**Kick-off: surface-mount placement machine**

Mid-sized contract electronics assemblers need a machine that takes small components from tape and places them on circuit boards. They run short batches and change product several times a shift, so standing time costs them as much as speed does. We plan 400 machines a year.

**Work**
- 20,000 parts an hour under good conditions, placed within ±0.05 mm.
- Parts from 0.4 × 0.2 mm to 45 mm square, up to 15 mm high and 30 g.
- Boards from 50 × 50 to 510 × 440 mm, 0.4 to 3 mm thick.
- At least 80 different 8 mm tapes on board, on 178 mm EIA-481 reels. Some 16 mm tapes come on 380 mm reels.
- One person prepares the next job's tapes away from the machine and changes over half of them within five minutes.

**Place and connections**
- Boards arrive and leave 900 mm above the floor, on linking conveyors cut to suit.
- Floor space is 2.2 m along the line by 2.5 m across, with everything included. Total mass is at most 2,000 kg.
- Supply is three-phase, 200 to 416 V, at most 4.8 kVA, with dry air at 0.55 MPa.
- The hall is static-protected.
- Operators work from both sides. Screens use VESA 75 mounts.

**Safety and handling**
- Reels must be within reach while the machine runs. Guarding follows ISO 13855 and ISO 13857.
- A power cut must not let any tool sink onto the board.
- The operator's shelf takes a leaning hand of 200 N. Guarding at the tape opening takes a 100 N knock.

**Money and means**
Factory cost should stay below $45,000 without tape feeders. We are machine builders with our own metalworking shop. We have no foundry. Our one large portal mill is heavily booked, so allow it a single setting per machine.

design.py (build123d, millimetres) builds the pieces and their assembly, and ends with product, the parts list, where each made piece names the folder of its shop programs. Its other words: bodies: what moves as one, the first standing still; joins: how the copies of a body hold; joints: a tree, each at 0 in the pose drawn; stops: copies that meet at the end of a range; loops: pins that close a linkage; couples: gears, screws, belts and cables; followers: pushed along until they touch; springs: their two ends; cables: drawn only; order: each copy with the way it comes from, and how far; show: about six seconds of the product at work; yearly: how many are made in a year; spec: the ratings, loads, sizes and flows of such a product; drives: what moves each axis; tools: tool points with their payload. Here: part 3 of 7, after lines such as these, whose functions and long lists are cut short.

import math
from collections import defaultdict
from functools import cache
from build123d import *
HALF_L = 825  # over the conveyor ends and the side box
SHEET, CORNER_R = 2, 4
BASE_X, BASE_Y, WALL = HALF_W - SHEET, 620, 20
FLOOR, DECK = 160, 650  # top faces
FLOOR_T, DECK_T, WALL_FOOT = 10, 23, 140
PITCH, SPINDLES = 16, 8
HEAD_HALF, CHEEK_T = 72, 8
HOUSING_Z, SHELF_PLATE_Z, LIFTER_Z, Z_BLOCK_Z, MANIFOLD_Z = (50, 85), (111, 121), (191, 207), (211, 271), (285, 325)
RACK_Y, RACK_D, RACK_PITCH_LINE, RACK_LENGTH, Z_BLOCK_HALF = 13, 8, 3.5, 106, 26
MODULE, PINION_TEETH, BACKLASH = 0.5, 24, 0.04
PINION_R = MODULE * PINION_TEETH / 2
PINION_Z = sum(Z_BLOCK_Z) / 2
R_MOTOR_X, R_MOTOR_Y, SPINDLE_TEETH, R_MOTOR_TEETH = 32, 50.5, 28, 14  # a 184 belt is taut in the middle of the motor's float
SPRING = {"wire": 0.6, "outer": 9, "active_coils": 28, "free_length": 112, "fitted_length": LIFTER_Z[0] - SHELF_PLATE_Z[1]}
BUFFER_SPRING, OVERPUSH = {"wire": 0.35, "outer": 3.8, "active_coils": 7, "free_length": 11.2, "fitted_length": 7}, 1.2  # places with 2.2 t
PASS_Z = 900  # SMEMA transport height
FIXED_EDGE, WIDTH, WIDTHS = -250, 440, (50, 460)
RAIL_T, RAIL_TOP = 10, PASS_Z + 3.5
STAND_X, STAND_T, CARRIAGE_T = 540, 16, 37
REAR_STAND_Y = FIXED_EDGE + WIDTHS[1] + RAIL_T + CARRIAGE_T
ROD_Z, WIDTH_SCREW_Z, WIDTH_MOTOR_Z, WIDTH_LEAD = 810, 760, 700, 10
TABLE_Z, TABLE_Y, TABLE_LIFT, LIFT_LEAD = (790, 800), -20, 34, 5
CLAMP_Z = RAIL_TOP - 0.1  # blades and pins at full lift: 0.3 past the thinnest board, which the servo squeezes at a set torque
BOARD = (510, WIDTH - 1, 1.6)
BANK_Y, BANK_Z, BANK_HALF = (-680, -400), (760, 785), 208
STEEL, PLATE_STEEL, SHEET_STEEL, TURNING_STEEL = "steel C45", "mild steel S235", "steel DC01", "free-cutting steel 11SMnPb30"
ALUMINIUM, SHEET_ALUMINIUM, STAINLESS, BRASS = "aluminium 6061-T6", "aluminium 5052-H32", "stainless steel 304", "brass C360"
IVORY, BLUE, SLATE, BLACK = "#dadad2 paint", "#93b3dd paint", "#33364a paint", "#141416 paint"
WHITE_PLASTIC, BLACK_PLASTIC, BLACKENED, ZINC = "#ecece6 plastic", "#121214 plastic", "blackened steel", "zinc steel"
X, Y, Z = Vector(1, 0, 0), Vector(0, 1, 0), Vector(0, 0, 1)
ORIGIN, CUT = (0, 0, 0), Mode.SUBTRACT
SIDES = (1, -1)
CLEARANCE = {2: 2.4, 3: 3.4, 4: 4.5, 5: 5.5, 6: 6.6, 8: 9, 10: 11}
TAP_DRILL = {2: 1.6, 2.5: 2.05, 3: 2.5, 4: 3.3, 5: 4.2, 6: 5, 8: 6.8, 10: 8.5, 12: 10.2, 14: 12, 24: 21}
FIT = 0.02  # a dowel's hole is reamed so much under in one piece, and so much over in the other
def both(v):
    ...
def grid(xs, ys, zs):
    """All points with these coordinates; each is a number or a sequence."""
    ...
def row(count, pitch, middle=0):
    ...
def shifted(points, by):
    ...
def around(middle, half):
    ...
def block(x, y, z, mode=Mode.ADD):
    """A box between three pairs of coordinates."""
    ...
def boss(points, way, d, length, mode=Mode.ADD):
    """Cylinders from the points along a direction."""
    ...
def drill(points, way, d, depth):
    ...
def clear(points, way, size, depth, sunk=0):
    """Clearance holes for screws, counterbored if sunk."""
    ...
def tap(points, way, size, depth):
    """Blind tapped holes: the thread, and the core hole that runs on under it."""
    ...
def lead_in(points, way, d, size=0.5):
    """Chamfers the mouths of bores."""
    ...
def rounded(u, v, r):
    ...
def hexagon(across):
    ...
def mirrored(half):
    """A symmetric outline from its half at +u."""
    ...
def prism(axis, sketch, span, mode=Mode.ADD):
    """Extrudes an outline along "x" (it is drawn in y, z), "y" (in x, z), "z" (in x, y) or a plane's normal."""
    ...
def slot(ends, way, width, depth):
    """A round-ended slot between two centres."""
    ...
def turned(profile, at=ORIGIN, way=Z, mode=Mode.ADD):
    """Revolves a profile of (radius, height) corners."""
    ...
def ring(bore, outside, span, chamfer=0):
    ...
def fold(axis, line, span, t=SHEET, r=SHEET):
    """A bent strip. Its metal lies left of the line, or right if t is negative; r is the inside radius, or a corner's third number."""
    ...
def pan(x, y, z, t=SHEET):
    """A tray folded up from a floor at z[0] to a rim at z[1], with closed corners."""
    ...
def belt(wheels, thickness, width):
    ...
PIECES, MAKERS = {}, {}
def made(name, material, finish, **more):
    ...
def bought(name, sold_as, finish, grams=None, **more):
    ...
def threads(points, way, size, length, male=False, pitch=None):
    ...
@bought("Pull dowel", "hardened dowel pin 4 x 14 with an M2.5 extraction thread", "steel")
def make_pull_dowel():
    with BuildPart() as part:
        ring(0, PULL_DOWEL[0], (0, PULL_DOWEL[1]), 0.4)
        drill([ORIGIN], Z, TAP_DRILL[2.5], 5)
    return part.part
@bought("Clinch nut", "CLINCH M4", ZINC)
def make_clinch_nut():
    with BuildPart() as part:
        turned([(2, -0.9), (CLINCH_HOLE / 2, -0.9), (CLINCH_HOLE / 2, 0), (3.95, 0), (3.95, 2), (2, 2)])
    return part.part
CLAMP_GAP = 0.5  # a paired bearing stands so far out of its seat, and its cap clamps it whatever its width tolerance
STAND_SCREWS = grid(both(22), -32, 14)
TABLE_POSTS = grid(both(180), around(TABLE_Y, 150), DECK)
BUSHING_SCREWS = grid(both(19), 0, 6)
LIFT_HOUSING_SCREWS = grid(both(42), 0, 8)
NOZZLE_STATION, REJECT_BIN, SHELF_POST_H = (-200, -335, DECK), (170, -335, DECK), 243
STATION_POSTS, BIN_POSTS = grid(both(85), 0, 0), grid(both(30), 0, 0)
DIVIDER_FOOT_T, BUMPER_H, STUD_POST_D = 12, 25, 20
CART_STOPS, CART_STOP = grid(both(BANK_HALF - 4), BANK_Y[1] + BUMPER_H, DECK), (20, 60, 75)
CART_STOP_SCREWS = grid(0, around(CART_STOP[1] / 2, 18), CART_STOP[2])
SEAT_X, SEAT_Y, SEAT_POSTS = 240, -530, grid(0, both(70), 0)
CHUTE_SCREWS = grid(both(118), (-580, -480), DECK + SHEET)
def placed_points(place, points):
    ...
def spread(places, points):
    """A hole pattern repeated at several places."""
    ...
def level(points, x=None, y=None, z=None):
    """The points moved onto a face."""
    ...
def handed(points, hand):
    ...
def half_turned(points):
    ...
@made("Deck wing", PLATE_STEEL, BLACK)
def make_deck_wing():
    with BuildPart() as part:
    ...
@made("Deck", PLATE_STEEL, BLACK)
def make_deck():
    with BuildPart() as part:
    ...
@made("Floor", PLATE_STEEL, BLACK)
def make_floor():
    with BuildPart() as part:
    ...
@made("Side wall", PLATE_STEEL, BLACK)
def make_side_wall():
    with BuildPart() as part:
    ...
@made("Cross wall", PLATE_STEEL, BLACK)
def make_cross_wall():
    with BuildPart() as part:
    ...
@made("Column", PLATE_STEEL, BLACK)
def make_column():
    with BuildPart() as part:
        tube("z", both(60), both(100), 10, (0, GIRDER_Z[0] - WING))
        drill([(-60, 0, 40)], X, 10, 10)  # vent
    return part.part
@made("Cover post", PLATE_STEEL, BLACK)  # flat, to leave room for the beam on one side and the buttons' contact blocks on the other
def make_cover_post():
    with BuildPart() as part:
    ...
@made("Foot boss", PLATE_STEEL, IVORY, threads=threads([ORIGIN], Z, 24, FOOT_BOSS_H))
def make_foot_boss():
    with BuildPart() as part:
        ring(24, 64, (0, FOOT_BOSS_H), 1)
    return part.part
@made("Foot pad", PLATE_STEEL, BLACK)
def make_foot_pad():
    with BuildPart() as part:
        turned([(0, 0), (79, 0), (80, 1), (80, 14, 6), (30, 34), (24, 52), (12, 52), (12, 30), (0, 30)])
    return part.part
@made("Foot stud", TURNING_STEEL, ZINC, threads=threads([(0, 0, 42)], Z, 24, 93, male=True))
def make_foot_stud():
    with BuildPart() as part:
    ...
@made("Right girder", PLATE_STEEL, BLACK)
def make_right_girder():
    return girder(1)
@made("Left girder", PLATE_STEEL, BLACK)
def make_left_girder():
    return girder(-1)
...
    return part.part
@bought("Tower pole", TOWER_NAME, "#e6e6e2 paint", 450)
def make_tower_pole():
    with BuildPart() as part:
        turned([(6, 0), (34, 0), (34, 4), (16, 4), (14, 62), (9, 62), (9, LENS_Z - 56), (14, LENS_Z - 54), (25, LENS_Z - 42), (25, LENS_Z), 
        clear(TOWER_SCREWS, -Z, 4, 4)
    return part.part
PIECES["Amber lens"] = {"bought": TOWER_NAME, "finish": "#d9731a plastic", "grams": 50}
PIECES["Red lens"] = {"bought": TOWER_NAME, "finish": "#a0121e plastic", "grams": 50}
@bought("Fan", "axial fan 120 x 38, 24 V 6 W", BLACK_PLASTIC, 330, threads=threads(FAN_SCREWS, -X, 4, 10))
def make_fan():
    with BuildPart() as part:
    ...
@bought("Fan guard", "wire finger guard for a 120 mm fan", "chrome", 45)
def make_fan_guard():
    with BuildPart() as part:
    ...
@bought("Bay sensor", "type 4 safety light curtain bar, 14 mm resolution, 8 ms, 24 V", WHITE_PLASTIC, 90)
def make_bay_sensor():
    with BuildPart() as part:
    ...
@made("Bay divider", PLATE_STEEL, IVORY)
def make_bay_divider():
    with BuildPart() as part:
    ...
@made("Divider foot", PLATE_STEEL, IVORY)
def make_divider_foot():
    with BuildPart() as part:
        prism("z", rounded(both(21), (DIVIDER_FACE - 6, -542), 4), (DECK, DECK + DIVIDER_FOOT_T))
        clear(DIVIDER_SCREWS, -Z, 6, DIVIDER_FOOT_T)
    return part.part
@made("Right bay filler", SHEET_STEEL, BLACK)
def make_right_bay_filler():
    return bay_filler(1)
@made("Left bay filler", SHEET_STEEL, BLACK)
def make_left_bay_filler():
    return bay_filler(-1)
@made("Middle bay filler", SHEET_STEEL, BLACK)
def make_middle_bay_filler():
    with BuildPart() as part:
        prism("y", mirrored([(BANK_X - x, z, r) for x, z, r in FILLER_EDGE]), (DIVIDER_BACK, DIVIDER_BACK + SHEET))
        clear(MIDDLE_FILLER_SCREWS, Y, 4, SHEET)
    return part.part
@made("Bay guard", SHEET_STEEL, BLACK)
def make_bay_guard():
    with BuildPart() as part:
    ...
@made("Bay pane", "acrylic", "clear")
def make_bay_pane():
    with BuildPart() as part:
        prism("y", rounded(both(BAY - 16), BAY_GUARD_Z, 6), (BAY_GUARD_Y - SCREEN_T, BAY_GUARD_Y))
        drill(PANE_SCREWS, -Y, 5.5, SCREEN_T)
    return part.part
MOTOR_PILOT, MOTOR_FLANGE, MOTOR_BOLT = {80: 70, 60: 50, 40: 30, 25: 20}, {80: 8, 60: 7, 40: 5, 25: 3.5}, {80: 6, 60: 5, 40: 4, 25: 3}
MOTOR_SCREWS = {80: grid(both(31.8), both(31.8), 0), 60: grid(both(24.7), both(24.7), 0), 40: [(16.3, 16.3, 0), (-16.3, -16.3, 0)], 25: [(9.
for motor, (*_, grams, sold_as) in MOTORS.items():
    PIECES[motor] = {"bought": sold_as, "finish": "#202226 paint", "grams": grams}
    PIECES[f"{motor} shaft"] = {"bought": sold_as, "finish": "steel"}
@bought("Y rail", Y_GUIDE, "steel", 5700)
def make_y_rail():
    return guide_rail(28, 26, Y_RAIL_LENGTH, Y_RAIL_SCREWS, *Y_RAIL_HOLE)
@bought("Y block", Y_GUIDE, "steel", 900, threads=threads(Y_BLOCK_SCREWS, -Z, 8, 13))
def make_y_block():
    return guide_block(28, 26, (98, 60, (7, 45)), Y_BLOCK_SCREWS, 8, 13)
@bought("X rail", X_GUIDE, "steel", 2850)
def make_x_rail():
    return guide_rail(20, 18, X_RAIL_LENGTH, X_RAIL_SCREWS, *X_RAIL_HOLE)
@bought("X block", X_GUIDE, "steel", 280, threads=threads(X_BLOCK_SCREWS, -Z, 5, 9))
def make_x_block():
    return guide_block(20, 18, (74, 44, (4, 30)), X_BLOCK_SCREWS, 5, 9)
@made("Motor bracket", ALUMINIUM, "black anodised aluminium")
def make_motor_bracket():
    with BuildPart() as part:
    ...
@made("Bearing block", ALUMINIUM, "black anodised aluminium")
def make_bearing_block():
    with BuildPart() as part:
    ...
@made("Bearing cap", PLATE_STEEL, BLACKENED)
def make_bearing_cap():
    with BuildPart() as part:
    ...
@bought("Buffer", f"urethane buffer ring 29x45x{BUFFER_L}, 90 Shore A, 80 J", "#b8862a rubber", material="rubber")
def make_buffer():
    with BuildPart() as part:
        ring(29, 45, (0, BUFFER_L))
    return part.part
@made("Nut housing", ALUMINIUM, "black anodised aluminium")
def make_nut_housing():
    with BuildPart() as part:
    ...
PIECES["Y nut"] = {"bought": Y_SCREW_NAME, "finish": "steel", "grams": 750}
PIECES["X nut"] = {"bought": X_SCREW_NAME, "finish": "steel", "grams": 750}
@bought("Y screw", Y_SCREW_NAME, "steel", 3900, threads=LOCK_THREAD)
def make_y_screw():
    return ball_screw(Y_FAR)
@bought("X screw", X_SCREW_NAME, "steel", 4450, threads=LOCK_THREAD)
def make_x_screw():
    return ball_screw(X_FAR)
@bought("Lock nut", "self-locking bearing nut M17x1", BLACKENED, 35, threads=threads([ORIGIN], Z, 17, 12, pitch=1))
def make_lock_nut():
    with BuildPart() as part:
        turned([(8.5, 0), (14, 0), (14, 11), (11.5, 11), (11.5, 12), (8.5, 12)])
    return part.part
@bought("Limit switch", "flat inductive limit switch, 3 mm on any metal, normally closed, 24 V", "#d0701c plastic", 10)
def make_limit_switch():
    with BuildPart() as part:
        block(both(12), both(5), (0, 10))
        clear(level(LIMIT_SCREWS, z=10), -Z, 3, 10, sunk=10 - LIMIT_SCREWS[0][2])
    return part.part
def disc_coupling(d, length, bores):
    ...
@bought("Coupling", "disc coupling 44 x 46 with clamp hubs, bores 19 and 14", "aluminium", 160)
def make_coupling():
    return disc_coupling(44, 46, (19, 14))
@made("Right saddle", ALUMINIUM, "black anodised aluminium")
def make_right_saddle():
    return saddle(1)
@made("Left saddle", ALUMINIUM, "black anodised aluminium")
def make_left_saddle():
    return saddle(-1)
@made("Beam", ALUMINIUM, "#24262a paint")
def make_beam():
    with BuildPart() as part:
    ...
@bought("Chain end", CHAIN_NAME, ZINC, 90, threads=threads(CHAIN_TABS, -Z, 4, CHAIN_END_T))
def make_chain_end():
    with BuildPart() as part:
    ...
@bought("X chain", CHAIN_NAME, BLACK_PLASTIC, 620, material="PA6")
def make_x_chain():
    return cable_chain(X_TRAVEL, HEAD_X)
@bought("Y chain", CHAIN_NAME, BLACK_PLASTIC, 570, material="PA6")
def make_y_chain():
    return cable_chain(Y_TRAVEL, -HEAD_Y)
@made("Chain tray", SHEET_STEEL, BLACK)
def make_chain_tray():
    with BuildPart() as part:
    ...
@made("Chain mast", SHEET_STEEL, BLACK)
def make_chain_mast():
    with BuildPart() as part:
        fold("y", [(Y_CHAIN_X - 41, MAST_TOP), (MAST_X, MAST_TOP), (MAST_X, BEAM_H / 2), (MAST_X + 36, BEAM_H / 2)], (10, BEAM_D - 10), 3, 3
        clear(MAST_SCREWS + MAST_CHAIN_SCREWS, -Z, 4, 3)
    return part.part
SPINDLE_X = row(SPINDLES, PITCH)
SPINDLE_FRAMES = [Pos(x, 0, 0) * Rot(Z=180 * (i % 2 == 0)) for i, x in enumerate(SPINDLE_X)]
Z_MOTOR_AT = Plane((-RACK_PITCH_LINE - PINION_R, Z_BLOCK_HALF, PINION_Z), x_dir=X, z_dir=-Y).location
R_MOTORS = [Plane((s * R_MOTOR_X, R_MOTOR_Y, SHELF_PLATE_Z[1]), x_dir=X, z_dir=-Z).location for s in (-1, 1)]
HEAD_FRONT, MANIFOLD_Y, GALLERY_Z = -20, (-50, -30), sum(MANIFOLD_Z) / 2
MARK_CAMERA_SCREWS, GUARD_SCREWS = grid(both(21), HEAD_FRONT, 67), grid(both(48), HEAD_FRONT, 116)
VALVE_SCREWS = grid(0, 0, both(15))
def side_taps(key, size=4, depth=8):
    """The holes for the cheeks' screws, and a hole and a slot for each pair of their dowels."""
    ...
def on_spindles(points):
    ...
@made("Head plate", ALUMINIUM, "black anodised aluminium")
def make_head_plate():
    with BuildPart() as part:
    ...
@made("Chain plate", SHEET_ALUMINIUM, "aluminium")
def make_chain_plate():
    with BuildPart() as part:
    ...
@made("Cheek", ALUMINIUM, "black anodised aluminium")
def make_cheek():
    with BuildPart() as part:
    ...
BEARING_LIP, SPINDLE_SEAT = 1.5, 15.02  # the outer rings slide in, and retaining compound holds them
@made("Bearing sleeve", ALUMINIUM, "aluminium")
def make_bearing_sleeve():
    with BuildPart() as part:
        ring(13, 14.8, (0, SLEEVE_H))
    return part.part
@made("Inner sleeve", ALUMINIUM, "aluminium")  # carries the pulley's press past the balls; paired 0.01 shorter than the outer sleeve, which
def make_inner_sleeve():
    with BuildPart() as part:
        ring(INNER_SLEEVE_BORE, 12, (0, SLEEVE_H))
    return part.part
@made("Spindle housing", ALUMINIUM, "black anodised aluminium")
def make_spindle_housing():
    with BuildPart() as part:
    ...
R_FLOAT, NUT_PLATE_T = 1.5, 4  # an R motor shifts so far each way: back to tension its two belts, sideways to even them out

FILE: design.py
@made("Motor shelf", ALUMINIUM, "black anodised aluminium")
def make_motor_shelf():
    with BuildPart() as part:
        low, high = SHELF_PLATE_Z
        block(both(HEAD_HALF), (HEAD_FRONT, 76), SHELF_PLATE_Z)
        drill(grid(SPINDLE_X, 0, high), -Z, 5.6, high - low)
        for at in R_MOTORS:
            drill([at.position], -Z, MOTOR_PILOT[40] + 2 * R_FLOAT, high - low)
            drill(placed_points(at, MOTOR_SCREWS[40]), -Z, 4 + 2 * R_FLOAT, high - low)
        tap(GUARD_SCREWS, Y, 4, 8)
        side_taps("shelf")
    return part.part


@made("Motor nut plate", PLATE_STEEL, BLACKENED)  # shifts with an R motor, and clamps it to the shelf
def make_motor_nut_plate():
    with BuildPart() as part:
        prism("z", rounded(both(22), both(22), 5), (0, NUT_PLATE_T))
        drill([ORIGIN], Z, 20, NUT_PLATE_T)
        drill(MOTOR_SCREWS[40], Z, 4, NUT_PLATE_T)
    return part.part


BUSH, PINION_ROOM = (RACK_D, 10, 10), 15


@made("Z block", ALUMINIUM, "black anodised aluminium")
def make_z_block():
    with BuildPart() as part:
        low, high = Z_BLOCK_Z
        block(both(HEAD_HALF), both(Z_BLOCK_HALF), Z_BLOCK_Z)
        drill(grid(SPINDLE_X, 0, low), Z, 6, high - low)  # vacuum tubes
        drill(on_spindles([(0, RACK_Y, low)]), Z, BUSH[1], high - low)
        for z, way in ((low, Z), (high, -Z)):
            lead_in(on_spindles([(0, RACK_Y, z)]), way, BUSH[1], 0.3)
        for first in (0, 1):
            motors, inward = [frame * Z_MOTOR_AT for frame in SPINDLE_FRAMES[first::2]], Y if first == 0 else -Y
            drill([at.position for at in motors], inward, MOTOR_PILOT[25], 3)
            drill([at.position for at in motors], inward, PINION_ROOM, Z_BLOCK_HALF - 7)
            tap([p for at in motors for p in placed_points(at, MOTOR_SCREWS[25])], inward, 3, 5.5)
        side_taps("block")
    return part.part


@made("Manifold", ALUMINIUM, "aluminium")
def make_manifold():
    with BuildPart() as part:
        mouth = (HEAD_HALF, sum(MANIFOLD_Y) / 2, GALLERY_Z)
        block(both(HEAD_HALF), MANIFOLD_Y, MANIFOLD_Z)
        turned([(0, 0), (TAP_DRILL[14] / 2, 0), (TAP_DRILL[14] / 2, 132), (0, 135.6)], mouth, -X, CUT)  # gallery
        drill([mouth], -X, 14, 12)
        ports = grid(SPINDLE_X, MANIFOLD_Y[0], GALLERY_Z)
        drill(ports, Y, 3.5, 8)
        tap(spread(ports, VALVE_SCREWS), Y, 3, 8)
        side_taps("manifold")
    return part.part


@bought("Air fitting", "push-in fitting M14 for 8 mm tube, with sealant on its thread", "brass", 20, threads=threads([ORIGIN], -Z, 14, 16, male=True))
def make_air_fitting():
    with BuildPart() as part:
        turned([(3, -16), (7, -16), (7, 0), (8.5, 0), (8.5, 9), (4, 9), (4, -4), (3, -4)])
    return part.part


VALVE_NAME = "ejector unit with vacuum valve, throttled blow valve, face seal, filter and vacuum sensor, 24 V 1 W"


@bought("Ejector", VALVE_NAME, "#d9d9d4 plastic", 75)
def make_ejector():
    with BuildPart() as part:
        block(both(7.5), (-28, 0), (-22, 22))
        block(both(5), (-26, -2), (-46, -22))  # solenoids
        turned([(0, 22), (6, 22), (6, 52, 1), (2, 52), (2, 58), (0, 58)], at=(0, -14, 0))  # filter
        drill([ORIGIN], -Y, 3, 6)
        clear(VALVE_SCREWS, -Y, 3, 28)
    return part.part


@made("Head guard", SHEET_ALUMINIUM, BLACK)
def make_head_guard():
    with BuildPart() as part:
        fold("x", [(HEAD_FRONT, 88), (HEAD_FRONT, 204), (HEAD_FRONT - 16, 204)], both(HEAD_HALF - 1))
        clear(GUARD_SCREWS, -Y, 4, SHEET)
    return part.part


@bought("Mark camera", "fiducial camera with lens and LED ring light, 24 V 4 W", BLACK, 260)
def make_mark_camera():
    with BuildPart() as part:
        block(both(27), (HEAD_FRONT - 6, HEAD_FRONT), (56, 80))
        block(both(15), (HEAD_FRONT - 36, HEAD_FRONT - 6), (62, 140))
        turned([(0, 62), (11, 62), (11, 42), (19, 40), (19, 28), (16, 28), (8, 38), (0, 38)], at=(0, HEAD_FRONT - 21, 0))
        clear(MARK_CAMERA_SCREWS, -Y, 4, 6)
    return part.part


# ---------------------------------------------------------------- one spindle
SPLINE_NAME = "hollow ball spline 5 mm with a long flanged 10 mm nut"
HOLDER_TOP, NOZZLE_H, JOURNAL_Z = 44, 22, LIFTER_Z[0] + 4
PULLEY_H, BELT_LEVELS, R_BELT_W = 22, (6.5, 15.5), 6
CLIP_SCREW_Z, HOLDER_FLAT, CLIP_T, CLIP_FREE = 33, 5.2, 0.3, 4.5  # the clip's root is bent so many degrees further than it sits: 2 N at its knee
STEM_D, STEM_Z, KEY_PIN, KEY_Z = 4.2, (32, 46), (1.5, 12), 40  # the shaft's plain end, on which the holder slides, and the pin that turns it
HOLDER_D, HOLDER_BORE, SPRING_SEAT = 12, STEM_D + 0.03, STEM_Z[0] - BUFFER_SPRING["fitted_length"]
KEY_SLOT, FREE_SLOT_W = grid(0, HOLDER_D / 2, (KEY_Z - OVERPUSH, KEY_Z)), 1.7  # the pin fits the slot in one wall, and runs free in the other
LIFTER_H, RACK_PIN, CAP_THREAD = LIFTER_Z[1] - LIFTER_Z[0], (3, 14), (10, 0.5)


@bought("Spline shaft", SPLINE_NAME, "steel", 24, threads=threads([(0, 0, JOURNAL_Z + 8)], Z, 3, 3.5, male=True))
def make_spline_shaft():
    with BuildPart() as part:
        top, (end, shoulder), r = JOURNAL_Z + 8, STEM_Z, STEM_D / 2
        turned([(1.4, end), (r - 0.2, end), (r, end + 0.4), (r, shoulder), (2.5, shoulder), (2.5, JOURNAL_Z), (2, JOURNAL_Z), (2, top), (1.5, top), (1.5, top + 3.5), (0.75, top + 3.5),
                (0.75, KEY_Z + 4), (1.4, KEY_Z + 3)])  # the bore is wider where the air passes the pin
        drill([(0, -r, KEY_Z)], Y, KEY_PIN[0] - FIT, STEM_D)
        for s in SIDES:  # ball tracks
            block((s * 2.1, s * 3), both(0.6), (shoulder, LIFTER_Z[0] - 20), CUT)
    return part.part


@bought("Spline nut", SPLINE_NAME, "steel", 26)
def make_spline_nut():
    with BuildPart() as part:
        low, high = HOUSING_Z[0], HOUSING_Z[1] + PULLEY_H
        turned([(2.52, low - 2), (6, low - 2), (6, low + BEARING_LIP), (5, low + BEARING_LIP), (5, high - 0.3), (4.7, high), (2.52, high)])
        for s in SIDES:
            block((s * 2.12, s * 3), both(0.58), (low, high - 2))
    return part.part


def pulley_d(teeth, pitch):
    """Outside diameter of a GT timing pulley."""
    return round(teeth * pitch / math.pi - 0.254 * pitch, 2)


SET_SCREWS = {"R pulley": (3, 3, 25), "Pinion": (3, 3, -2.8), "Drive pulley": (4, 8, 8), "Width pulley": (4, 4, 14.5)}  # size, length, height


def set_thread(name, bore, hub):
    size, _, z = SET_SCREWS[name]
    return threads([(hub / 2, 0, z)], -X, size, (hub - bore) / 2)


def set_hole(name):
    size, _, z = SET_SCREWS[name]
    drill([(0, 0, z)], X, size, 20)


def timing_pulley(teeth, pitch, bore, hub, length, toothed, flange, name=None, rib=None):
    with BuildPart() as part:
        d = pulley_d(teeth, pitch)
        ring(bore, hub, (0, toothed[0]))
        ring(bore, hub, (toothed[1], length))
        with BuildSketch(Plane.XY.offset(toothed[0])):
            Circle(d / 2)
            with PolarLocations(d / 2 - 0.05 * pitch, teeth):
                Circle(0.29 * pitch, mode=CUT)
            Circle(bore / 2, mode=CUT)
        extrude(amount=toothed[1] - toothed[0])
        ring(bore, flange, (toothed[0] - 0.8, toothed[0]))
        ring(bore, flange, (toothed[1], toothed[1] + 0.8))
        if rib:
            ring(bore, flange, rib)
        if name:
            set_hole(name)
    return part.part


@bought("Spindle pulley", f"flanged timing pulley GT2, {SPINDLE_TEETH} teeth, bore 10", "aluminium", 5)
def make_spindle_pulley():
    return timing_pulley(SPINDLE_TEETH, 2, 9.98, 12, PULLEY_H, around(BELT_LEVELS[0], 3.5), 19)


@bought("R pulley", f"twin timing pulley GT2, {R_MOTOR_TEETH} teeth, three flanges, bore 5", "aluminium", 4, threads=set_thread("R pulley", 5, 12))
def make_r_pulley():
    low, high = BELT_LEVELS
    return timing_pulley(R_MOTOR_TEETH, 2, 5.02, 12, 30, (low - 3.5, high + 3.5), 13, "R pulley", (low + 3.5, high - 3.5))


@cache
def r_belt():
    """Round spindles 1 and 3 of a group of four and their motor; turned over, round spindles 2 and 4."""
    with BuildPart() as part:
        r = pulley_d(SPINDLE_TEETH, 2) / 2
        belt([(-1.5 * PITCH, 0, r), (0.5 * PITCH, 0, r), (0, R_MOTOR_Y, pulley_d(R_MOTOR_TEETH, 2) / 2)], 0.65, R_BELT_W)
    return part.part

PIECES["R belt"] = {"bought": "timing belt GT2, 6 wide, 184 long", "material": "rubber", "finish": "black rubber", "grams": 2}


def coil(spring):
    with BuildPart() as part:
        ring(spring["outer"] - 2 * spring["wire"], spring["outer"], (0, spring["fitted_length"]))
    return part.part


@made("Return spring", "spring steel", "steel")
def make_return_spring():
    return coil(SPRING)


@made("Buffer spring", "spring steel", "steel")
def make_buffer_spring():
    return coil(BUFFER_SPRING)


@made("Lifter", ALUMINIUM, "aluminium", threads=threads([(0, 0, LIFTER_H)], -Z, CAP_THREAD[0], 3, pitch=CAP_THREAD[1]))
def make_lifter():
    with BuildPart() as part:
        top, (size, pitch) = [(0, 0, LIFTER_H)], CAP_THREAD
        prism("z", rounded(both(7), (-7, RACK_Y + 6), 3), (0, LIFTER_H))
        drill([ORIGIN], Z, 5.4, LIFTER_H)
        drill(top, -Z, 6.7, LIFTER_H - 2.6)  # seal seat
        drill(top, -Z, 9, LIFTER_H - 4)
        drill(top, -Z, size - pitch, 4)  # the thread's core leads the bearing in
        drill(top, -Z, size, 3)
        drill([(0, RACK_Y, 0)], Z, RACK_D - FIT, LIFTER_H)
        lead_in([(0, RACK_Y, LIFTER_H)], -Z, RACK_D - FIT, 0.3)
        drill([(-7, RACK_Y, LIFTER_H / 2)], X, RACK_PIN[0] - FIT, 14)
    return part.part


@bought("Spindle seal", "ORING 5x1", "black rubber")
def make_spindle_seal():
    with BuildPart() as part:
        Torus(3, 0.5)
    return part.part


CAP_FLATS = (7, 5)  # across, and the height at which they begin


@made("Air cap", BRASS, "brass", threads=threads([(0, 0, 1.3)], Z, CAP_THREAD[0], 3.7, male=True, pitch=CAP_THREAD[1]))  # screwed down on the bearing, with sealant
def make_air_cap():
    with BuildPart() as part:
        r, (across, low) = CAP_THREAD[0] / 2, CAP_FLATS
        turned([(3.6, 0), (4.4, 0), (4.4, 1.3), (r - 0.4, 1.3), (r, 1.7), (r, 7), (1.5, 7), (1.5, 13.5), (1.2, 14), (0.75, 14), (0.75, 4.2), (3.6, 4.2)])
        for s in SIDES:
            block((s * across / 2, s * r), both(r), (low, 7), CUT)
    return part.part


RACK_GAPS = [PINION_Z - LIFTER_Z[1] + k * math.pi * MODULE for k in range(-4, 31)]


@made("Rack", STEEL, "steel")
def make_rack():
    with BuildPart() as part:
        r, flank = RACK_D / 2 - 0.02, math.tan(math.radians(20))
        turned([(0, -LIFTER_H), (r - 0.3, -LIFTER_H), (r, 0.3 - LIFTER_H), (r, RACK_LENGTH - 0.5), (r - 0.5, RACK_LENGTH), (0, RACK_LENGTH)])
        drill([(-r, 0, -LIFTER_H / 2)], X, RACK_PIN[0], RACK_D)  # its pin squares the teeth to the pinion
        half = math.pi * MODULE / 4 + BACKLASH / 2
        with BuildSketch(Plane.XZ):
            with Locations(*[(RACK_PITCH_LINE, z) for z in RACK_GAPS]):
                Polygon(*[(u, s * (half + u * flank)) for u, s in ((-1.25 * MODULE, -1), (MODULE, -1), (MODULE, 1), (-1.25 * MODULE, 1))], align=None)
        extrude(amount=r, both=True, mode=CUT)
    return part.part


PINION_W, PINION_HUB = 8, (10.5, 5.6)


@made("Pinion", STEEL, "steel")
def make_pinion():
    with BuildPart() as part:
        pressure = math.radians(20)
        base = PINION_R * math.cos(pressure)

        def half_tooth(r):
            a = math.acos(min(base / r, 1))
            return (math.pi / 2 - BACKLASH / MODULE) / PINION_TEETH + math.tan(pressure) - pressure - math.tan(a) + a

        radii = [PINION_R + k * MODULE for k in (-1.25, -0.5, 0.25, 1)]
        flanks = [(r, -half_tooth(r)) for r in radii] + [(r, half_tooth(r)) for r in reversed(radii)]
        prism("z", [(r * math.cos(a + k * math.tau / PINION_TEETH), r * math.sin(a + k * math.tau / PINION_TEETH)) for k in range(PINION_TEETH) for r, a in flanks], (0, PINION_W))
        boss([ORIGIN], -Z, *PINION_HUB)
        drill([(0, 0, PINION_W)], -Z, 5.02, PINION_W + PINION_HUB[1])
        set_hole("Pinion")
    return part.part


@bought("Rack bush", "sintered bronze bush 8x10x10", "bronze", 2, material="sintered bronze")
def make_rack_bush():
    with BuildPart() as part:
        ring(BUSH[0], BUSH[1] + 0.03, (0, BUSH[2]), 0.3)
    return part.part


CLIP_ROOT = CLIP_SCREW_Z - 3


@made("Nozzle holder", STAINLESS, "stainless steel")
def make_nozzle_holder():
    with BuildPart() as part:
        r, bore = HOLDER_D / 2, HOLDER_BORE / 2
        turned([(0.75, NOZZLE_H - 7), (1.68, NOZZLE_H - 7), (1.98, NOZZLE_H - 6.7), (1.98, NOZZLE_H), (3.5, NOZZLE_H), (3.5, CLIP_ROOT), (r, CLIP_ROOT), (r, HOLDER_TOP - 0.5), (r - 0.5, HOLDER_TOP),
                (bore, HOLDER_TOP), (bore, SPRING_SEAT), (0.75, SPRING_SEAT)])
        for s in SIDES:
            block((s * HOLDER_FLAT, s * r), both(r), (NOZZLE_H, HOLDER_TOP), CUT)
        drill([(-r, 0, CLIP_SCREW_Z)], X, 2, HOLDER_D)
        slot(KEY_SLOT, -Y, KEY_PIN[0] + FIT, HOLDER_D / 2)
        slot(half_turned(KEY_SLOT), Y, FREE_SLOT_W, HOLDER_D / 2)
    return part.part


# The clips' knees lie in V notches across the nozzle's flats. They key it with 10 N mm, and bear on the upper flanks only, which draws it home.
NOZZLE_D, NOZZLE_FLAT, NOTCH, KNEE_SLOPE = 10, 4.3, (2.8, 17), 50  # the notch's root: from the axis, and over the tip
KNEE = (NOTCH[0] - 0.08, NOTCH[1] + 0.15)


@made("Nozzle clip", "stainless spring steel 301", "stainless steel", flexible=True)
def make_nozzle_clip():
    with BuildPart() as part:
        x = HOLDER_FLAT - 0.4
        rise = (x - KNEE[0]) / math.tan(math.radians(KNEE_SLOPE))
        fold("y", [(HOLDER_FLAT, CLIP_SCREW_Z + 4), (HOLDER_FLAT, CLIP_ROOT - 0.3), (x, KNEE[1] + rise), KNEE, (x, KNEE[1] - rise)], both(2.5), CLIP_T, 4 * CLIP_T)
        clear([(HOLDER_FLAT, 0, CLIP_SCREW_Z)], X, 2, CLIP_T)
    return part.part


NOZZLE_FLANGE = (9, 10.5)
CHIP_BORE, CUP_BORE, CUP_D, TIP_DEPTH = 0.6, 6.5, 8, 4.5


def nozzle_body(bore, tip):
    with BuildPart() as part:
        (under, over), r, (root, z) = NOZZLE_FLANGE, NOZZLE_D / 2, NOTCH
        turned([(bore / 2, 0), *tip, (tip[-1][0], under), (5.5, under), (5.5, over), (r, over), (r, NOZZLE_H - 3.3), (2.5, NOZZLE_H),
                (2, NOZZLE_H), (2, NOZZLE_H - 8), (0.75, NOZZLE_H - 8), (0.75, TIP_DEPTH), (bore / 2, TIP_DEPTH)])
        depth = NOZZLE_FLAT - root
        for s in SIDES:
            prism("y", handed([(6, over), (NOZZLE_FLAT, over), (NOZZLE_FLAT, z - depth), NOTCH, (NOZZLE_FLAT, z + depth), (NOZZLE_FLAT, NOZZLE_H), (6, NOZZLE_H)], s), both(r), CUT)
    return part.part


@made("Nozzle", STAINLESS, BLACKENED)
def make_nozzle():
    return nozzle_body(CHIP_BORE, [(0.6, 0), (0.6, 1.5), (2.5, 7)])  # for chips: tip 1.2 outside


@made("Large nozzle", STAINLESS, BLACKENED)
def make_large_nozzle():
    return nozzle_body(CUP_BORE, [(CUP_D / 2, 0)])  # for parts to 30 g: it holds 2.6 N at 80 kPa of vacuum


@bought("Fine nozzle", "nozzle for 0.4 x 0.2 chips, 0.1 bore, tip 0.3 outside, with a body to fit the holders", BLACKENED)
def make_fine_nozzle():
    return nozzle_body(0.1, [(0.15, 0), (0.15, 0.5), (0.6, 1.5), (2.5, 7)])


# ================================================================ conveyor; a rail is drawn from the board's edge, its belt at +y
IDLER_R, DRIVE_R, BELT_T, BELT_Y, BELT_W = 12, 14, 1, 3.9, 3
IDLER_Z = PASS_Z - BELT_T - IDLER_R
DRIVE_X, DRIVE_Z, STOP_X = -420, 830, 260
SNUB_Z, SNUB_X = IDLER_Z - 2 * IDLER_R - BELT_T, IDLER_R + DRIVE_R + BELT_T
IDLERS = [(15 - HALF_L, 0, IDLER_Z), (DRIVE_X - SNUB_X, 0, SNUB_Z), (DRIVE_X + SNUB_X, 0, SNUB_Z), (HALF_L - 15, 0, IDLER_Z)]
BELT_MOTOR = Plane((DRIVE_X, -RAIL_T, DRIVE_Z), x_dir=X, z_dir=Y).location
RAIL_BOLT_Z = 884
RAIL_BOLTS = grid(both(20), 0, RAIL_BOLT_Z)
LEDGE_Z = (PASS_Z - BELT_T - 8, PASS_Z - BELT_T)
LEDGE_SCREWS = grid((*both(265), *both(480), *both(740)), -RAIL_T, sum(LEDGE_Z) / 2)
LIP_HOLES, LIP_SLOTS = (grid(xs, -RAIL_T / 2, RAIL_TOP) for xs in (row(8, 62), (*both(465), *both(775))))  # close together where the board is clamped
LIP_SCREWS, LIP_FLOAT = LIP_HOLES + LIP_SLOTS, 0.5  # the far screws' slots run so much further each way, under their heads
BLADE_TOP, BLADE_STROKE, BLADE_ROOM, BLADE_SCREWS = PASS_Z - 1.5, 5, 2.3, grid(both(140), 0, 883)
RAIL_EARTH = (-335, -RAIL_T, 884)
BOARD_SENSORS = grid((-742, 225, 742), 0, 883)  # entry and exit on the rear rail, the work position on the front rail
RAIL_FOOT = 864
END_X, END_HALF, END_Y, END_Z = 757, 62, (-30, 15), (841, 871, 891)  # a rail end's middle and half length; its faces; its foot, inner and outer top
END_SCREWS, SENSOR_BRACKET_X, SENSOR_PLUG_Z = grid(both(33), 0, RAIL_BOLT_Z), 35, 808
SENSOR_BRACKET_SCREWS = grid(both(8), -18, END_Z[0] - SHEET)
STOP_SCREWS = grid(around(STOP_X + 2, 7), 0, 832)
RAIL_LEAD = (9, 3.5)  # length and depth of the board's lead-in at each end (IPC-SMEMA-9851)

@made("Conveyor rail", ALUMINIUM, "black anodised aluminium")
def make_conveyor_rail():
    with BuildPart() as part:
        low, waist = RAIL_FOOT, 873
        prism("y", [(-HALF_L, RAIL_TOP), (-HALF_L, low, 5), (DRIVE_X - 60, low, 6), (DRIVE_X - 30, DRIVE_Z - 26, 6), (DRIVE_X + 30, DRIVE_Z - 26, 6), (DRIVE_X + 64, waist, 6),
                    (STOP_X - 16, waist, 5), (STOP_X - 16, 822, 5), (STOP_X + 20, 822, 5), (STOP_X + 20, low, 5), (HALF_L, low, 5), (HALF_L, RAIL_TOP)], (-RAIL_T, 0))
        for s in SIDES:
            prism("z", handed([(HALF_L - RAIL_LEAD[0], 0), (HALF_L, 0), (HALF_L, -RAIL_LEAD[1])], s), (low, RAIL_TOP), CUT)
        drill([BELT_MOTOR.position], Y, MOTOR_PILOT[40] + 0.3, RAIL_T)
        drill(level(placed_points(BELT_MOTOR, MOTOR_SCREWS[40]) + STOP_SCREWS, y=0), -Y, 4, RAIL_T)
        drill(IDLERS + level([RAIL_EARTH], y=0), -Y, 5, RAIL_T)
        clear(spread(grid(both(STAND_X), 0, 0), RAIL_BOLTS) + spread(grid(both(END_X), 0, 0), END_SCREWS), -Y, 5, RAIL_T)
        drill(BOARD_SENSORS + BLADE_SCREWS, -Y, 3, RAIL_T)
        clear(LEDGE_SCREWS, Y, 3, RAIL_T)
        tap(LIP_SCREWS, -Z, 3, 7.5)
    return part.part


@made("Rail end", ALUMINIUM, "aluminium")
def make_rail_end():
    """A shoe round the rail where it stands out of the port: it takes the knocks, and its inner cheek covers the idler's nip."""
    with BuildPart() as part:
        (outer, inner), (foot, cheek, top) = END_Y, END_Z
        block(both(END_HALF), END_Y, (foot, top))
        block(both(END_HALF), (-RAIL_T, inner), (cheek, top), CUT)
        block(both(END_HALF), (-RAIL_T, 0.2), (RAIL_FOOT, cheek), CUT)
        drill(level(END_SCREWS, y=outer), Y, 5, -RAIL_T - outer)
        tap(level(spread(grid(both(SENSOR_BRACKET_X), 0, 0), SENSOR_BRACKET_SCREWS), z=foot), Z, 4, 10)
    return part.part


@made("Sensor bracket", SHEET_STEEL, "#f0f0ea paint")
def make_sensor_bracket():
    with BuildPart() as part:
        foot = END_Z[0]
        fold("x", [(END_Y[0] + 4, foot), (0, foot), (0, foot - 60)], both(15), -SHEET)
        clear(SENSOR_BRACKET_SCREWS, Z, 4, SHEET)
        drill([(0, 0, SENSOR_PLUG_Z)], -Y, 10.2, SHEET)
        drill([(0, 0, SENSOR_PLUG_Z - 16)], -Y, 5, SHEET)  # for a cable tie
    return part.part


SENSOR_PLUG_L = 24


@bought("Sensor plug", "snap-in keyed sensor connector, three poles, 24 V", BLACK_PLASTIC, 6, material="PA6")
def make_sensor_plug():
    with BuildPart() as part:
        turned([(0, -SENSOR_PLUG_L), (4, -SENSOR_PLUG_L), *snap_plug(10.2, 12), (0, 3)])
    return part.part


@made("Belt ledge", STAINLESS, "stainless steel")
def make_belt_ledge():
    with BuildPart() as part:
        block(both(HALF_L - 32), (BLADE_ROOM, BLADE_ROOM + 4), LEDGE_Z)
        drill(level(LEDGE_SCREWS, y=BLADE_ROOM), Y, 3, 4)
    return part.part


@made("Clamp blade", STAINLESS, "stainless steel")
def make_clamp_blade():
    """Rises between rail and belt on the push-up plate, and clamps the board's edge under the lip."""
    with BuildPart() as part:
        (x, _, z), sensor, low, face = BLADE_SCREWS[1], BOARD_SENSORS[1][0], 872, around(BLADE_ROOM / 2, SHEET / 2)
        sole = TABLE_Z[1] + TABLE_LIFT - (CLAMP_Z - BLADE_TOP)
        end = [(sensor - 17, low, 2), (sensor - 17, sole, 3), (STOP_X - 14, sole, 3), (STOP_X - 14, BLADE_TOP, 2)]  # its soles pass between the support pins
        prism("y", mirrored([(x - 15, low, 5), (x - 15, sole, 3), (x + 15, sole, 3), (x + 15, low, 5), *end]), face)
        for s in SIDES:
            prism("y", rounded(around(s * x, 3.15), (z - 3 - BLADE_STROKE, z + 3), 3), face, CUT)
            prism("y", rounded(around(s * sensor, 12), (sole + 10, LEDGE_Z[0]), 1), face, CUT)  # for the board sensor and its lead
    return part.part


@made("Slide bush", BRASS, "brass")
def make_slide_bush():
    with BuildPart() as part:
        ring(CLEARANCE[3], 6, (0, BLADE_ROOM))
    return part.part


WIDE_WASHER_T = 0.8


@bought("Wide washer", "washer DIN 9021 3.2 x 9", ZINC)
def make_wide_washer():
    with BuildPart() as part:
        ring(3.2, 9, (0, WIDE_WASHER_T))
    return part.part


@made("Board lip", STAINLESS, "stainless steel")
def make_board_lip():
    with BuildPart() as part:
        prism("z", mirrored([(HALF_L, -RAIL_T - 1), (HALF_L, -1), (HALF_L - 20, 3)]), (RAIL_TOP, RAIL_TOP + SHEET))
        clear(LIP_HOLES, Z, 3, SHEET)
        for x, y, z in LIP_SLOTS:
            slot(grid(around(x, LIP_FLOAT), y, z), Z, CLEARANCE[3], SHEET)
    return part.part


IDLER_NAME = "flanged ball-bearing belt idler 24 mm on an M5 stud"


@bought("Idler stud", IDLER_NAME, "steel", 6, threads=threads([ORIGIN], -Z, 5, 8, male=True))
def make_idler_stud():
    with BuildPart() as part:
        turned([(0, -8), (2.5, -8), (2.5, 0), (5, 0), (5, 0.4), (4, 0.4), (4, 6.5), (5, 6.5), (5, 8), (0, 8)])
        prism("z", hexagon(3), (5, 8), CUT)
    return part.part


@bought("Idler", IDLER_NAME, "aluminium", 8)
def make_idler():
    with BuildPart() as part:
        inner, outer = around(BELT_Y, BELT_W / 2 + 0.3)
        ring(8.05, 2 * IDLER_R, (inner, outer))
        for flange in ((0.45, inner), (outer, 6.45)):
            ring(8.05, 2 * (IDLER_R + 0.7 * BELT_T), flange)
    return part.part


@made("Drive pulley", ALUMINIUM, "aluminium")
def make_drive_pulley():
    with BuildPart() as part:
        ring(8.02, 2 * DRIVE_R, (0, 12), 0.5)
        set_hole("Drive pulley")
    return part.part


@bought("Conveyor belt", "endless elastic antistatic flat belt 3 x 1, fitted 3% stretched", "#1f6a4a rubber", 16, material="rubber")
def make_conveyor_belt():
    with BuildPart() as part:
        left, first, second, right = [(x, z) for x, _, z in IDLERS]
        back = -IDLER_R - BELT_T
        belt([(*left, IDLER_R), (*first, back), (DRIVE_X, DRIVE_Z, DRIVE_R), (*second, back), (*right, IDLER_R)], BELT_T, BELT_W)
    return part.part


@bought("Board sensor", "diffuse photoelectric sensor, 24 V", BLACK_PLASTIC, 8)
def make_board_sensor():
    with BuildPart() as part:
        block(both(11), (0, 14), both(6))
        boss([(6, 10, 6)], Z, 5, 1)
        clear([ORIGIN], Y, 3, 14)
    return part.part


STOP_NAME, STOP_STROKE = "spring-return air cylinder 10 mm bore, 17 stroke, with stop pin", 17


@bought("Stop cylinder", STOP_NAME, "aluminium", 50)
def make_stop_cylinder():
    with BuildPart() as part:
        block((STOP_X - 10, STOP_X + 14), (0, 22), (825, 870))
        drill([(STOP_X, 12, 870)], -Z, 8.05, 32)
        clear(STOP_SCREWS, Y, 4, 22)
    return part.part


@bought("Stop pin", STOP_NAME, "steel", 15)
def make_stop_pin():
    with BuildPart() as part:
        boss([(STOP_X, 12, 838)], Z, 8, 50)
    return part.part


@bought("Workpiece", "circuit board being assembled", "#17703a plastic", 650, prop=True)
def make_workpiece():
    with BuildPart() as part:
        length, width, thick = BOARD
        block(both(length / 2), both(width / 2), (0, thick))
        with Locations(*grid(row(6, 70), row(4, 90), thick + 0.7)):
            Box(14, 14, 1.4)
    return part.part


# ---------------------------------------------------------------- width drive
WIDTH_NUT_SCREWS = grid(both(16), 0, 0)
WIDTH_MOTOR = Plane((0, 0, WIDTH_MOTOR_Z - DECK), x_dir=X, z_dir=-Y).location
SPAN = REAR_STAND_Y - FIXED_EDGE + RAIL_T  # between the stands
WIDTH_TEETH, COLLAR_W, ROD_SEAT, BUSHING_SEAT = 24, 13, 16.03, 28.03  # retaining compound holds the ball bushing
GUARD_POST_X, GUARD_H, GUARD_HALF = 25, 24, 32
GUARD_POSTS = grid(GUARD_POST_X, (0, -30), 0)
LINK_GUARD_POSTS, GUARD_BACK_POSTS = grid(around(GUARD_POST_X, STAND_X), 0, 0), grid(both(400), 20, 0)
# A roller in a slot of the stand presses on each belt's back. Backed off, it leaves the slack that lifts the belt over the flanges.
ROLLER_R, WIDTH_BELT_T, SCREW_H = 8, 1.2, WIDTH_SCREW_Z - DECK
LINK_ROLLER, WIDTH_ROLLER = (-24, -STAND_T, SCREW_H + 4), (-4.3, -STAND_T, SCREW_H - 30)
ROLLER_SLOTS = grid(LINK_ROLLER[0], 0, (SCREW_H + 1, SCREW_H + 21)), grid((-21, -2), 0, WIDTH_ROLLER[2])


@made("Rail stand", ALUMINIUM, "aluminium")
def make_rail_stand():
    with BuildPart() as part:
        prism("x", [(0, 0), (0, 895 - DECK), (-STAND_T, 895 - DECK), (-STAND_T, 14), (-44, 14), (-44, 0)], both(35))
        drill([(0, 0, ROD_Z - DECK)], -Y, ROD_SEAT, 10)
        drill([(0, 0, SCREW_H)], -Y, 22, 7)
        drill([(0, 0, SCREW_H)], -Y, 18, STAND_T)
        lead_in([(0, 0, ROD_Z - DECK)], -Y, ROD_SEAT)
        lead_in([(0, 0, SCREW_H)], -Y, 22)
        for ends in ROLLER_SLOTS:
            slot(ends, -Y, CLEARANCE[5], STAND_T)
        drill([WIDTH_MOTOR.position], -Y, MOTOR_PILOT[40], STAND_T)
        drill(placed_points(WIDTH_MOTOR, MOTOR_SCREWS[40]), -Y, 4, STAND_T)
        drill(shifted(RAIL_BOLTS, (0, 0, -DECK)), -Y, 5, STAND_T)
        drill([(x, 0, SCREW_H + up) for x, up, _ in GUARD_POSTS], -Y, 6, STAND_T)
        clear(STAND_SCREWS, -Z, 8, 14)
    return part.part


@made("Rail carriage", ALUMINIUM, "aluminium")
def make_rail_carriage():
    with BuildPart() as part:
        prism("y", rounded(both(30), (WIDTH_SCREW_Z - 22, 895), 4), (-CARRIAGE_T, 0))
        drill([(0, 0, ROD_Z)], -Y, BUSHING_SEAT, CARRIAGE_T)
        drill([(0, 0, WIDTH_SCREW_Z)], -Y, 24, CARRIAGE_T)
        lead_in([(0, 0, ROD_Z)], -Y, BUSHING_SEAT)
        lead_in([(0, 0, WIDTH_SCREW_Z)], -Y, 24)
        tap(shifted(WIDTH_NUT_SCREWS, (0, 0, WIDTH_SCREW_Z)), -Y, 4, 10)
        tap(RAIL_BOLTS, -Y, 5, 12)
    return part.part


@made("Guide rod", "hardened shaft steel", "steel")
def make_guide_rod():
    with BuildPart() as part:
        ring(0, 16, (0, SPAN + 19.8), 1)
    return part.part


@bought("Ball bushing", "linear ball bushing LM16UU, 16x28x37", "steel", 70)
def make_ball_bushing():
    with BuildPart() as part:
        ring(16.04, 28, (0, CARRIAGE_T), 0.5)
    return part.part


@bought("Stop collar", "clamp collar 16 x 34 x 13", BLACKENED, 65)
def make_stop_collar():
    with BuildPart() as part:
        ring(16, 34, (0, COLLAR_W), 0.5)
        block((0, 17), both(0.8), (0, COLLAR_W), CUT)
    return part.part


WIDTH_SCREW_NAME = f"rolled ball screw 12 x {WIDTH_LEAD} with flange nut"


@bought("Width screw", WIDTH_SCREW_NAME, "steel", 450)
def make_width_screw():
    with BuildPart() as part:
        turned([(0, -35), (3.6, -35), (4, -34.6), (4, 0), (6, 0), (6, SPAN), (4, SPAN), (4, SPAN + 34.6), (3.6, SPAN + 35), (0, SPAN + 35)])
    return part.part


@bought("Width nut", WIDTH_SCREW_NAME, "steel", 120)
def make_width_nut():
    with BuildPart() as part:
        turned([(6.03, -30), (11.98, -30), (11.98, 0), (21, 0), (21, 8), (6.03, 8)], way=Y)
        clear(WIDTH_NUT_SCREWS, Y, 4, 8)
    return part.part


@bought("Width pulley", f"flanged timing pulley GT3, {WIDTH_TEETH} teeth, bore 8", "aluminium", 12, threads=set_thread("Width pulley", 8, 16))
def make_width_pulley():
    return timing_pulley(WIDTH_TEETH, 3, 8.02, 16, 18, (1, 11), 26, "Width pulley")


def tensioned_belt(far, roller):
    """From a stand's width screw to a second pulley and back past the roller; in x and z of the stand."""
    with BuildPart() as part:
        r = pulley_d(WIDTH_TEETH, 3) / 2
        wheels = [(0, SCREW_H, r), (roller[0], roller[2], -ROLLER_R - WIDTH_BELT_T), (*far, r)]
        belt(wheels, WIDTH_BELT_T, 9)
    return part.part


@bought("Link belt", "timing belt GT3, 9 wide, 2238 long", "black rubber", 50, material="rubber")
def make_link_belt():
    return tensioned_belt((-2 * STAND_X, SCREW_H), LINK_ROLLER)


@bought("Width belt", "timing belt GT3, 9 wide, 201 long", "black rubber", 5, material="rubber")
def make_width_belt():
    return tensioned_belt((0, WIDTH_MOTOR_Z - DECK), WIDTH_ROLLER)


ROLLER_NAME = "ball-bearing belt tension roller 16 x 11 on an M5 stud"


@bought("Roller stud", ROLLER_NAME, "steel", 10, threads=threads([(0, 0, -10)], -Z, 5, 13, male=True))
def make_roller_stud():
    with BuildPart() as part:
        turned([(0, -23), (2.5, -23), (2.5, 0), (6, 0), (6, 1.4), (4, 1.4), (4, 12.6), (5, 12.6), (5, 15), (0, 15)])
        prism("z", hexagon(4), (11, 15), CUT)
    return part.part


@bought("Tension roller", ROLLER_NAME, "steel", 12)
def make_tension_roller():
    with BuildPart() as part:
        ring(8.05, 2 * ROLLER_R, (1.45, 12.55), 0.3)
    return part.part


def belt_guard(x, y, posts):
    with BuildPart() as part:
        pan(x, y, (GUARD_H, 0))
        clear(level(posts, z=GUARD_H), -Z, 6, SHEET)
    return part.part


@made("Link belt guard", SHEET_STEEL, BLACK)
def make_link_belt_guard():
    return belt_guard(both(STAND_X + 38), both(GUARD_HALF), LINK_GUARD_POSTS + GUARD_BACK_POSTS)


@made("Link guard back", SHEET_STEEL, BLACK)  # closes the guard between the stands
def make_link_guard_back():
    with BuildPart() as part:
        prism("z", rounded(both(STAND_X - 37), both(GUARD_HALF), 3), (-SHEET, 0))
        clear(GUARD_BACK_POSTS, -Z, 6, SHEET)
    return part.part


@made("Width belt guard", SHEET_STEEL, BLACK)
def make_width_belt_guard():
    return belt_guard(both(38), (WIDTH_MOTOR_Z - WIDTH_SCREW_Z - 22, GUARD_HALF), GUARD_POSTS)


def spacer(length):
    with BuildPart() as part:
        ring(CLEARANCE[6], 16, (0, length), 0.5)
    return part.part


@made("Guard spacer", ALUMINIUM, "aluminium")
def make_guard_spacer():
    return spacer(GUARD_H - SHEET)


# ---------------------------------------------------------------- push-up unit; drawn from the deck under its screw
TABLE_HOLES = grid(row(11, 40), row(10, 40), 0)
SUPPORT_PINS = grid((-200, -80, 80, 200), row(4, 120), 0)
TABLE_BOLTS, SPACER_BOLTS = shifted(level(TABLE_POSTS, z=0), (0, -TABLE_Y, 0)), grid(both(45), 0, 0)
LIFT_SEAT, LIFT_NUT_Z, LIFT_NUT_H, BRIDGE_T = (40, 56), 82, 30, 12
TABLE_POST_H = TABLE_Z[0] - DECK + DECK_T + TABLE_LIFT + COLLAR_W  # a collar at its foot meets the deck
LIFT_CAP_SCREWS, LIFT_NUT_SCREWS = grid(0, both(21), 0), grid(0, both(19), 0)
SPACER_H = TABLE_Z[0] - DECK - LIFT_NUT_Z - BRIDGE_T


def table_grid():
    return [p for p in TABLE_HOLES if all(math.dist(p, q) > 22 for q in TABLE_BOLTS + SPACER_BOLTS)]


@made("Push-up plate", PLATE_STEEL, "nickel")
def make_push_up_plate():
    with BuildPart() as part:
        thick = TABLE_Z[1] - TABLE_Z[0]
        prism("z", rounded(both(240), both(232), 8), (0, thick))  # under both blades at every width
        drill([ORIGIN], Z, 18, thick)  # the screw's end stands in it
        drill(sorted(set(table_grid())), Z, 10, thick)
        clear(TABLE_BOLTS, Z, 8, thick)
        clear(SPACER_BOLTS, Z, 6, thick)
    return part.part


@made("Support pin", STAINLESS, "stainless steel")
def make_support_pin():
    with BuildPart() as part:
        high = CLAMP_Z - TABLE_LIFT - TABLE_Z[1]
        turned([(0, -8), (4.4, -8), (4.9, -7.5), (4.9, 0), (6, 0), (6, high - 16), (1.5, high), (0, high)])
    return part.part


@made("Table post", "hardened shaft steel", "steel")
def make_table_post():
    with BuildPart() as part:
        ring(0, 16, (-TABLE_POST_H, 0), 1)
        tap([ORIGIN], -Z, 8, 18)
    return part.part


@bought("Flange bushing", "flanged linear ball bushing LMF16L", "steel", 190)
def make_flange_bushing():
    with BuildPart() as part:
        turned([(8.02, 0), (24, 0), (24, 6), (14, 6), (14, 70), (8.02, 70)])
        clear(BUSHING_SCREWS, -Z, 4, 6)
    return part.part


@made("Lift housing", ALUMINIUM, "aluminium")
def make_lift_housing():
    with BuildPart() as part:
        seat, top = LIFT_SEAT[0], LIFT_SEAT[1] - CLAMP_GAP
        turned([(20, 0), (50, 0), (50, 8), (28, 8), (28, top - 0.5), (27.5, top), (14, top), (14, seat), (11.5, seat), (11.5, seat - 4), (20, seat - 4)])
        drill([(0, 0, 20)], -Y, 16, 30)  # way for the key to the coupling
        clear(LIFT_HOUSING_SCREWS, -Z, 6, 8)
        tap(level(LIFT_CAP_SCREWS, z=top), -Z, 4, 10)
    return part.part


@made("Lift cap", PLATE_STEEL, BLACKENED)
def make_lift_cap():
    with BuildPart() as part:
        ring(23, 55, (0, 4))
        clear(LIFT_CAP_SCREWS, Z, 4, 4)
    return part.part


LIFT_SCREW_NAME = f"rolled ball screw 16 x {LIFT_LEAD} with flange nut"


@bought("Lift screw", LIFT_SCREW_NAME, "steel", 160, threads=threads([(0, 0, 28)], Z, 12, 14, male=True, pitch=1))
def make_lift_screw():
    with BuildPart() as part:
        top = LIFT_NUT_Z + LIFT_NUT_H + TABLE_LIFT + 2
        turned([(0, 12), (5, 12), (5, 28), (6, 28), (6, LIFT_SEAT[1]), (8, LIFT_SEAT[1]), (8, top), (0, top)])
    return part.part


@bought("Lift nut", LIFT_SCREW_NAME, "steel", 190)
def make_lift_nut():
    with BuildPart() as part:
        turned([(8.03, -10), (24, -10), (24, 0), (13.98, 0), (13.98, LIFT_NUT_H), (8.03, LIFT_NUT_H)])
        clear(LIFT_NUT_SCREWS, -Z, 5, 10)
    return part.part


@bought("Lift lock nut", "self-locking bearing nut M12x1", BLACKENED, 12, threads=threads([ORIGIN], Z, 12, 8, pitch=1))
def make_lift_lock_nut():
    with BuildPart() as part:
        turned([(6, 0), (10, 0), (10, 7), (8.5, 7), (8.5, 8), (6, 8)])
    return part.part


@bought("Lift coupling", "disc coupling 32 x 34 with clamp hubs, bores 14 and 10", "aluminium", 60)
def make_lift_coupling():
    return disc_coupling(32, 34, (14, 10))


@made("Lift bridge", ALUMINIUM, "aluminium")
def make_lift_bridge():
    with BuildPart() as part:
        prism("z", rounded(both(58), both(28), 8), (0, BRIDGE_T))
        drill([ORIGIN], Z, 28.3, BRIDGE_T)
        drill(LIFT_NUT_SCREWS, Z, 5, BRIDGE_T)
        drill(SPACER_BOLTS, Z, 6, BRIDGE_T)
    return part.part


@made("Lift spacer", ALUMINIUM, "aluminium")
def make_lift_spacer():
    return spacer(SPACER_H)


# ================================================================ stations on the deck
def stud_post(length):
    with BuildPart() as part:
        r = STUD_POST_D / 2
        turned([(0, -15), (3.2, -15), (4, -14.2), (4, -3), (3, -3), (3, 0), (r, 0), (r, length - 0.5), (r - 0.5, length), (0, length)])
        tap([(0, 0, length)], -Z, 6, 16)
        drill([(-r, 0, length - 50)], X, 6, STUD_POST_D)  # for a tommy bar
    return part.part


POST_THREAD = threads([(0, 0, -3)], -Z, 8, 12, male=True)


@made("Station post", TURNING_STEEL, BLACKENED, threads=POST_THREAD)
def make_station_post():
    return stud_post(SHELF_POST_H)


@made("Bank post", TURNING_STEEL, BLACKENED, threads=POST_THREAD)
def make_bank_post():
    return stud_post(BANK_Z[0] - DECK)


@made("Seat post", TURNING_STEEL, BLACKENED, threads=POST_THREAD)
def make_seat_post():
    return stud_post(BANK_Z[1] - DECK)


SEAT_T = 12


@made("Bank seat", PLATE_STEEL, BLACKENED)  # bright flat; a docked table is clamped up against two, which set its height and tilt
def make_bank_seat():
    with BuildPart() as part:
        block((BANK_HALF + 4 - SEAT_X, 12), both(SEAT_POSTS[1][1] + 12), (0, SEAT_T))
        clear(SEAT_POSTS, Z, 6, SEAT_T)
    return part.part


@made("Cart stop", PLATE_STEEL, BLACKENED)
def make_cart_stop():
    with BuildPart() as part:
        width, depth, height = CART_STOP
        block(both(width / 2), (0, depth), (0, height))
        clear(CART_STOP_SCREWS, -Z, 8, height)
    return part.part


CHUTE_HALF, CHUTE_BACK, CHUTE_TOP, CHUTE_RAMP = 193, -348, PASS_Z - 25, 62
CHUTE_THROAT = (134, -504)  # between the dock cylinders


@made("Tape chute", SHEET_STEEL, BLACK)
def make_tape_chute():
    """Takes the spent tape at the feeders' noses, and leads it under the table and out over the deck's edge."""
    with BuildPart() as part:
        foot, knee, lip, (throat, _) = CHUTE_BACK - CHUTE_RAMP, DECK + CHUTE_RAMP, -BASE_Y - 6, CHUTE_THROAT
        fold("x", [(foot - 8, DECK), (foot, DECK), (CHUTE_BACK, knee), (CHUTE_BACK, CHUTE_TOP)], both(CHUTE_HALF - 5))
        fold("z", mirrored([(CHUTE_HALF, CHUTE_BACK - 32), (CHUTE_HALF, CHUTE_BACK)]), (knee + 8, CHUTE_TOP))
        wide, narrow = Vector(CHUTE_HALF - 5, foot - 6, DECK), Vector(*CHUTE_THROAT, DECK)
        prism("z", mirrored([(throat, lip, 5), CHUTE_THROAT, (wide.X, wide.Y)]), (DECK, DECK + SHEET))
        for start, end in ((wide, narrow), map(Vector, handed([tuple(narrow), tuple(wide)], -1))):  # the funnel's walls
            edge = Plane(start, x_dir=Z.cross(end - start), z_dir=end - start)
            fold(edge, [(-5, 0), (5, 0), (5, 56)], (10, (end - start).length - 10))
        clear(CHUTE_SCREWS, -Z, 4, SHEET)
    return part.part


STATION_H, POCKET_Y, SHUTTER_STROKE = 15, (12, -8), 7  # one row holds the large and fine nozzles, the other takes those on the head
SLIDE_SCREWS, SHUTTER_SCREWS = grid(both(18), -30, 4), grid(both(12), -38, STATION_H + 0.3)
SLIDE_NAME = f"spring-return air cylinder 6 mm bore, {SHUTTER_STROKE} stroke, with slide table"


@made("Nozzle station", ALUMINIUM, "black anodised aluminium")
def make_nozzle_station():
    with BuildPart() as part:
        block(both(98), both(30), (0, STATION_H))
        drill(grid(SPINDLE_X, POCKET_Y, STATION_H), -Z, 11.2, 2)
        drill(grid(SPINDLE_X, POCKET_Y, STATION_H), -Z, CUP_D + 0.5, STATION_H)
        clear(level(STATION_POSTS, z=STATION_H), -Z, 6, STATION_H, sunk=7)
        tap(SLIDE_SCREWS, Y, 3, 8)
    return part.part


@made("Shutter", STAINLESS, "stainless steel")
def make_shutter():
    with BuildPart() as part:
        face = (STATION_H + 0.3, STATION_H + 0.3 + SHEET)
        prism("z", mirrored([(20, -46, 3), (20, -24, 3), (76, -24, 3), (76, 28, 3)]), face)
        for y in POCKET_Y:
            prism("z", rounded((SPINDLE_X[0] - SHUTTER_STROKE, SPINDLE_X[-1] + 5.5), around(y, NOZZLE_FLAT + 0.15), 2), face, CUT)  # keys the parked nozzles by their flats
        drill(grid([x - SHUTTER_STROKE for x in SPINDLE_X], POCKET_Y, face[0]), Z, 12, SHEET)
        clear(SHUTTER_SCREWS, Z, 3, SHEET)
    return part.part
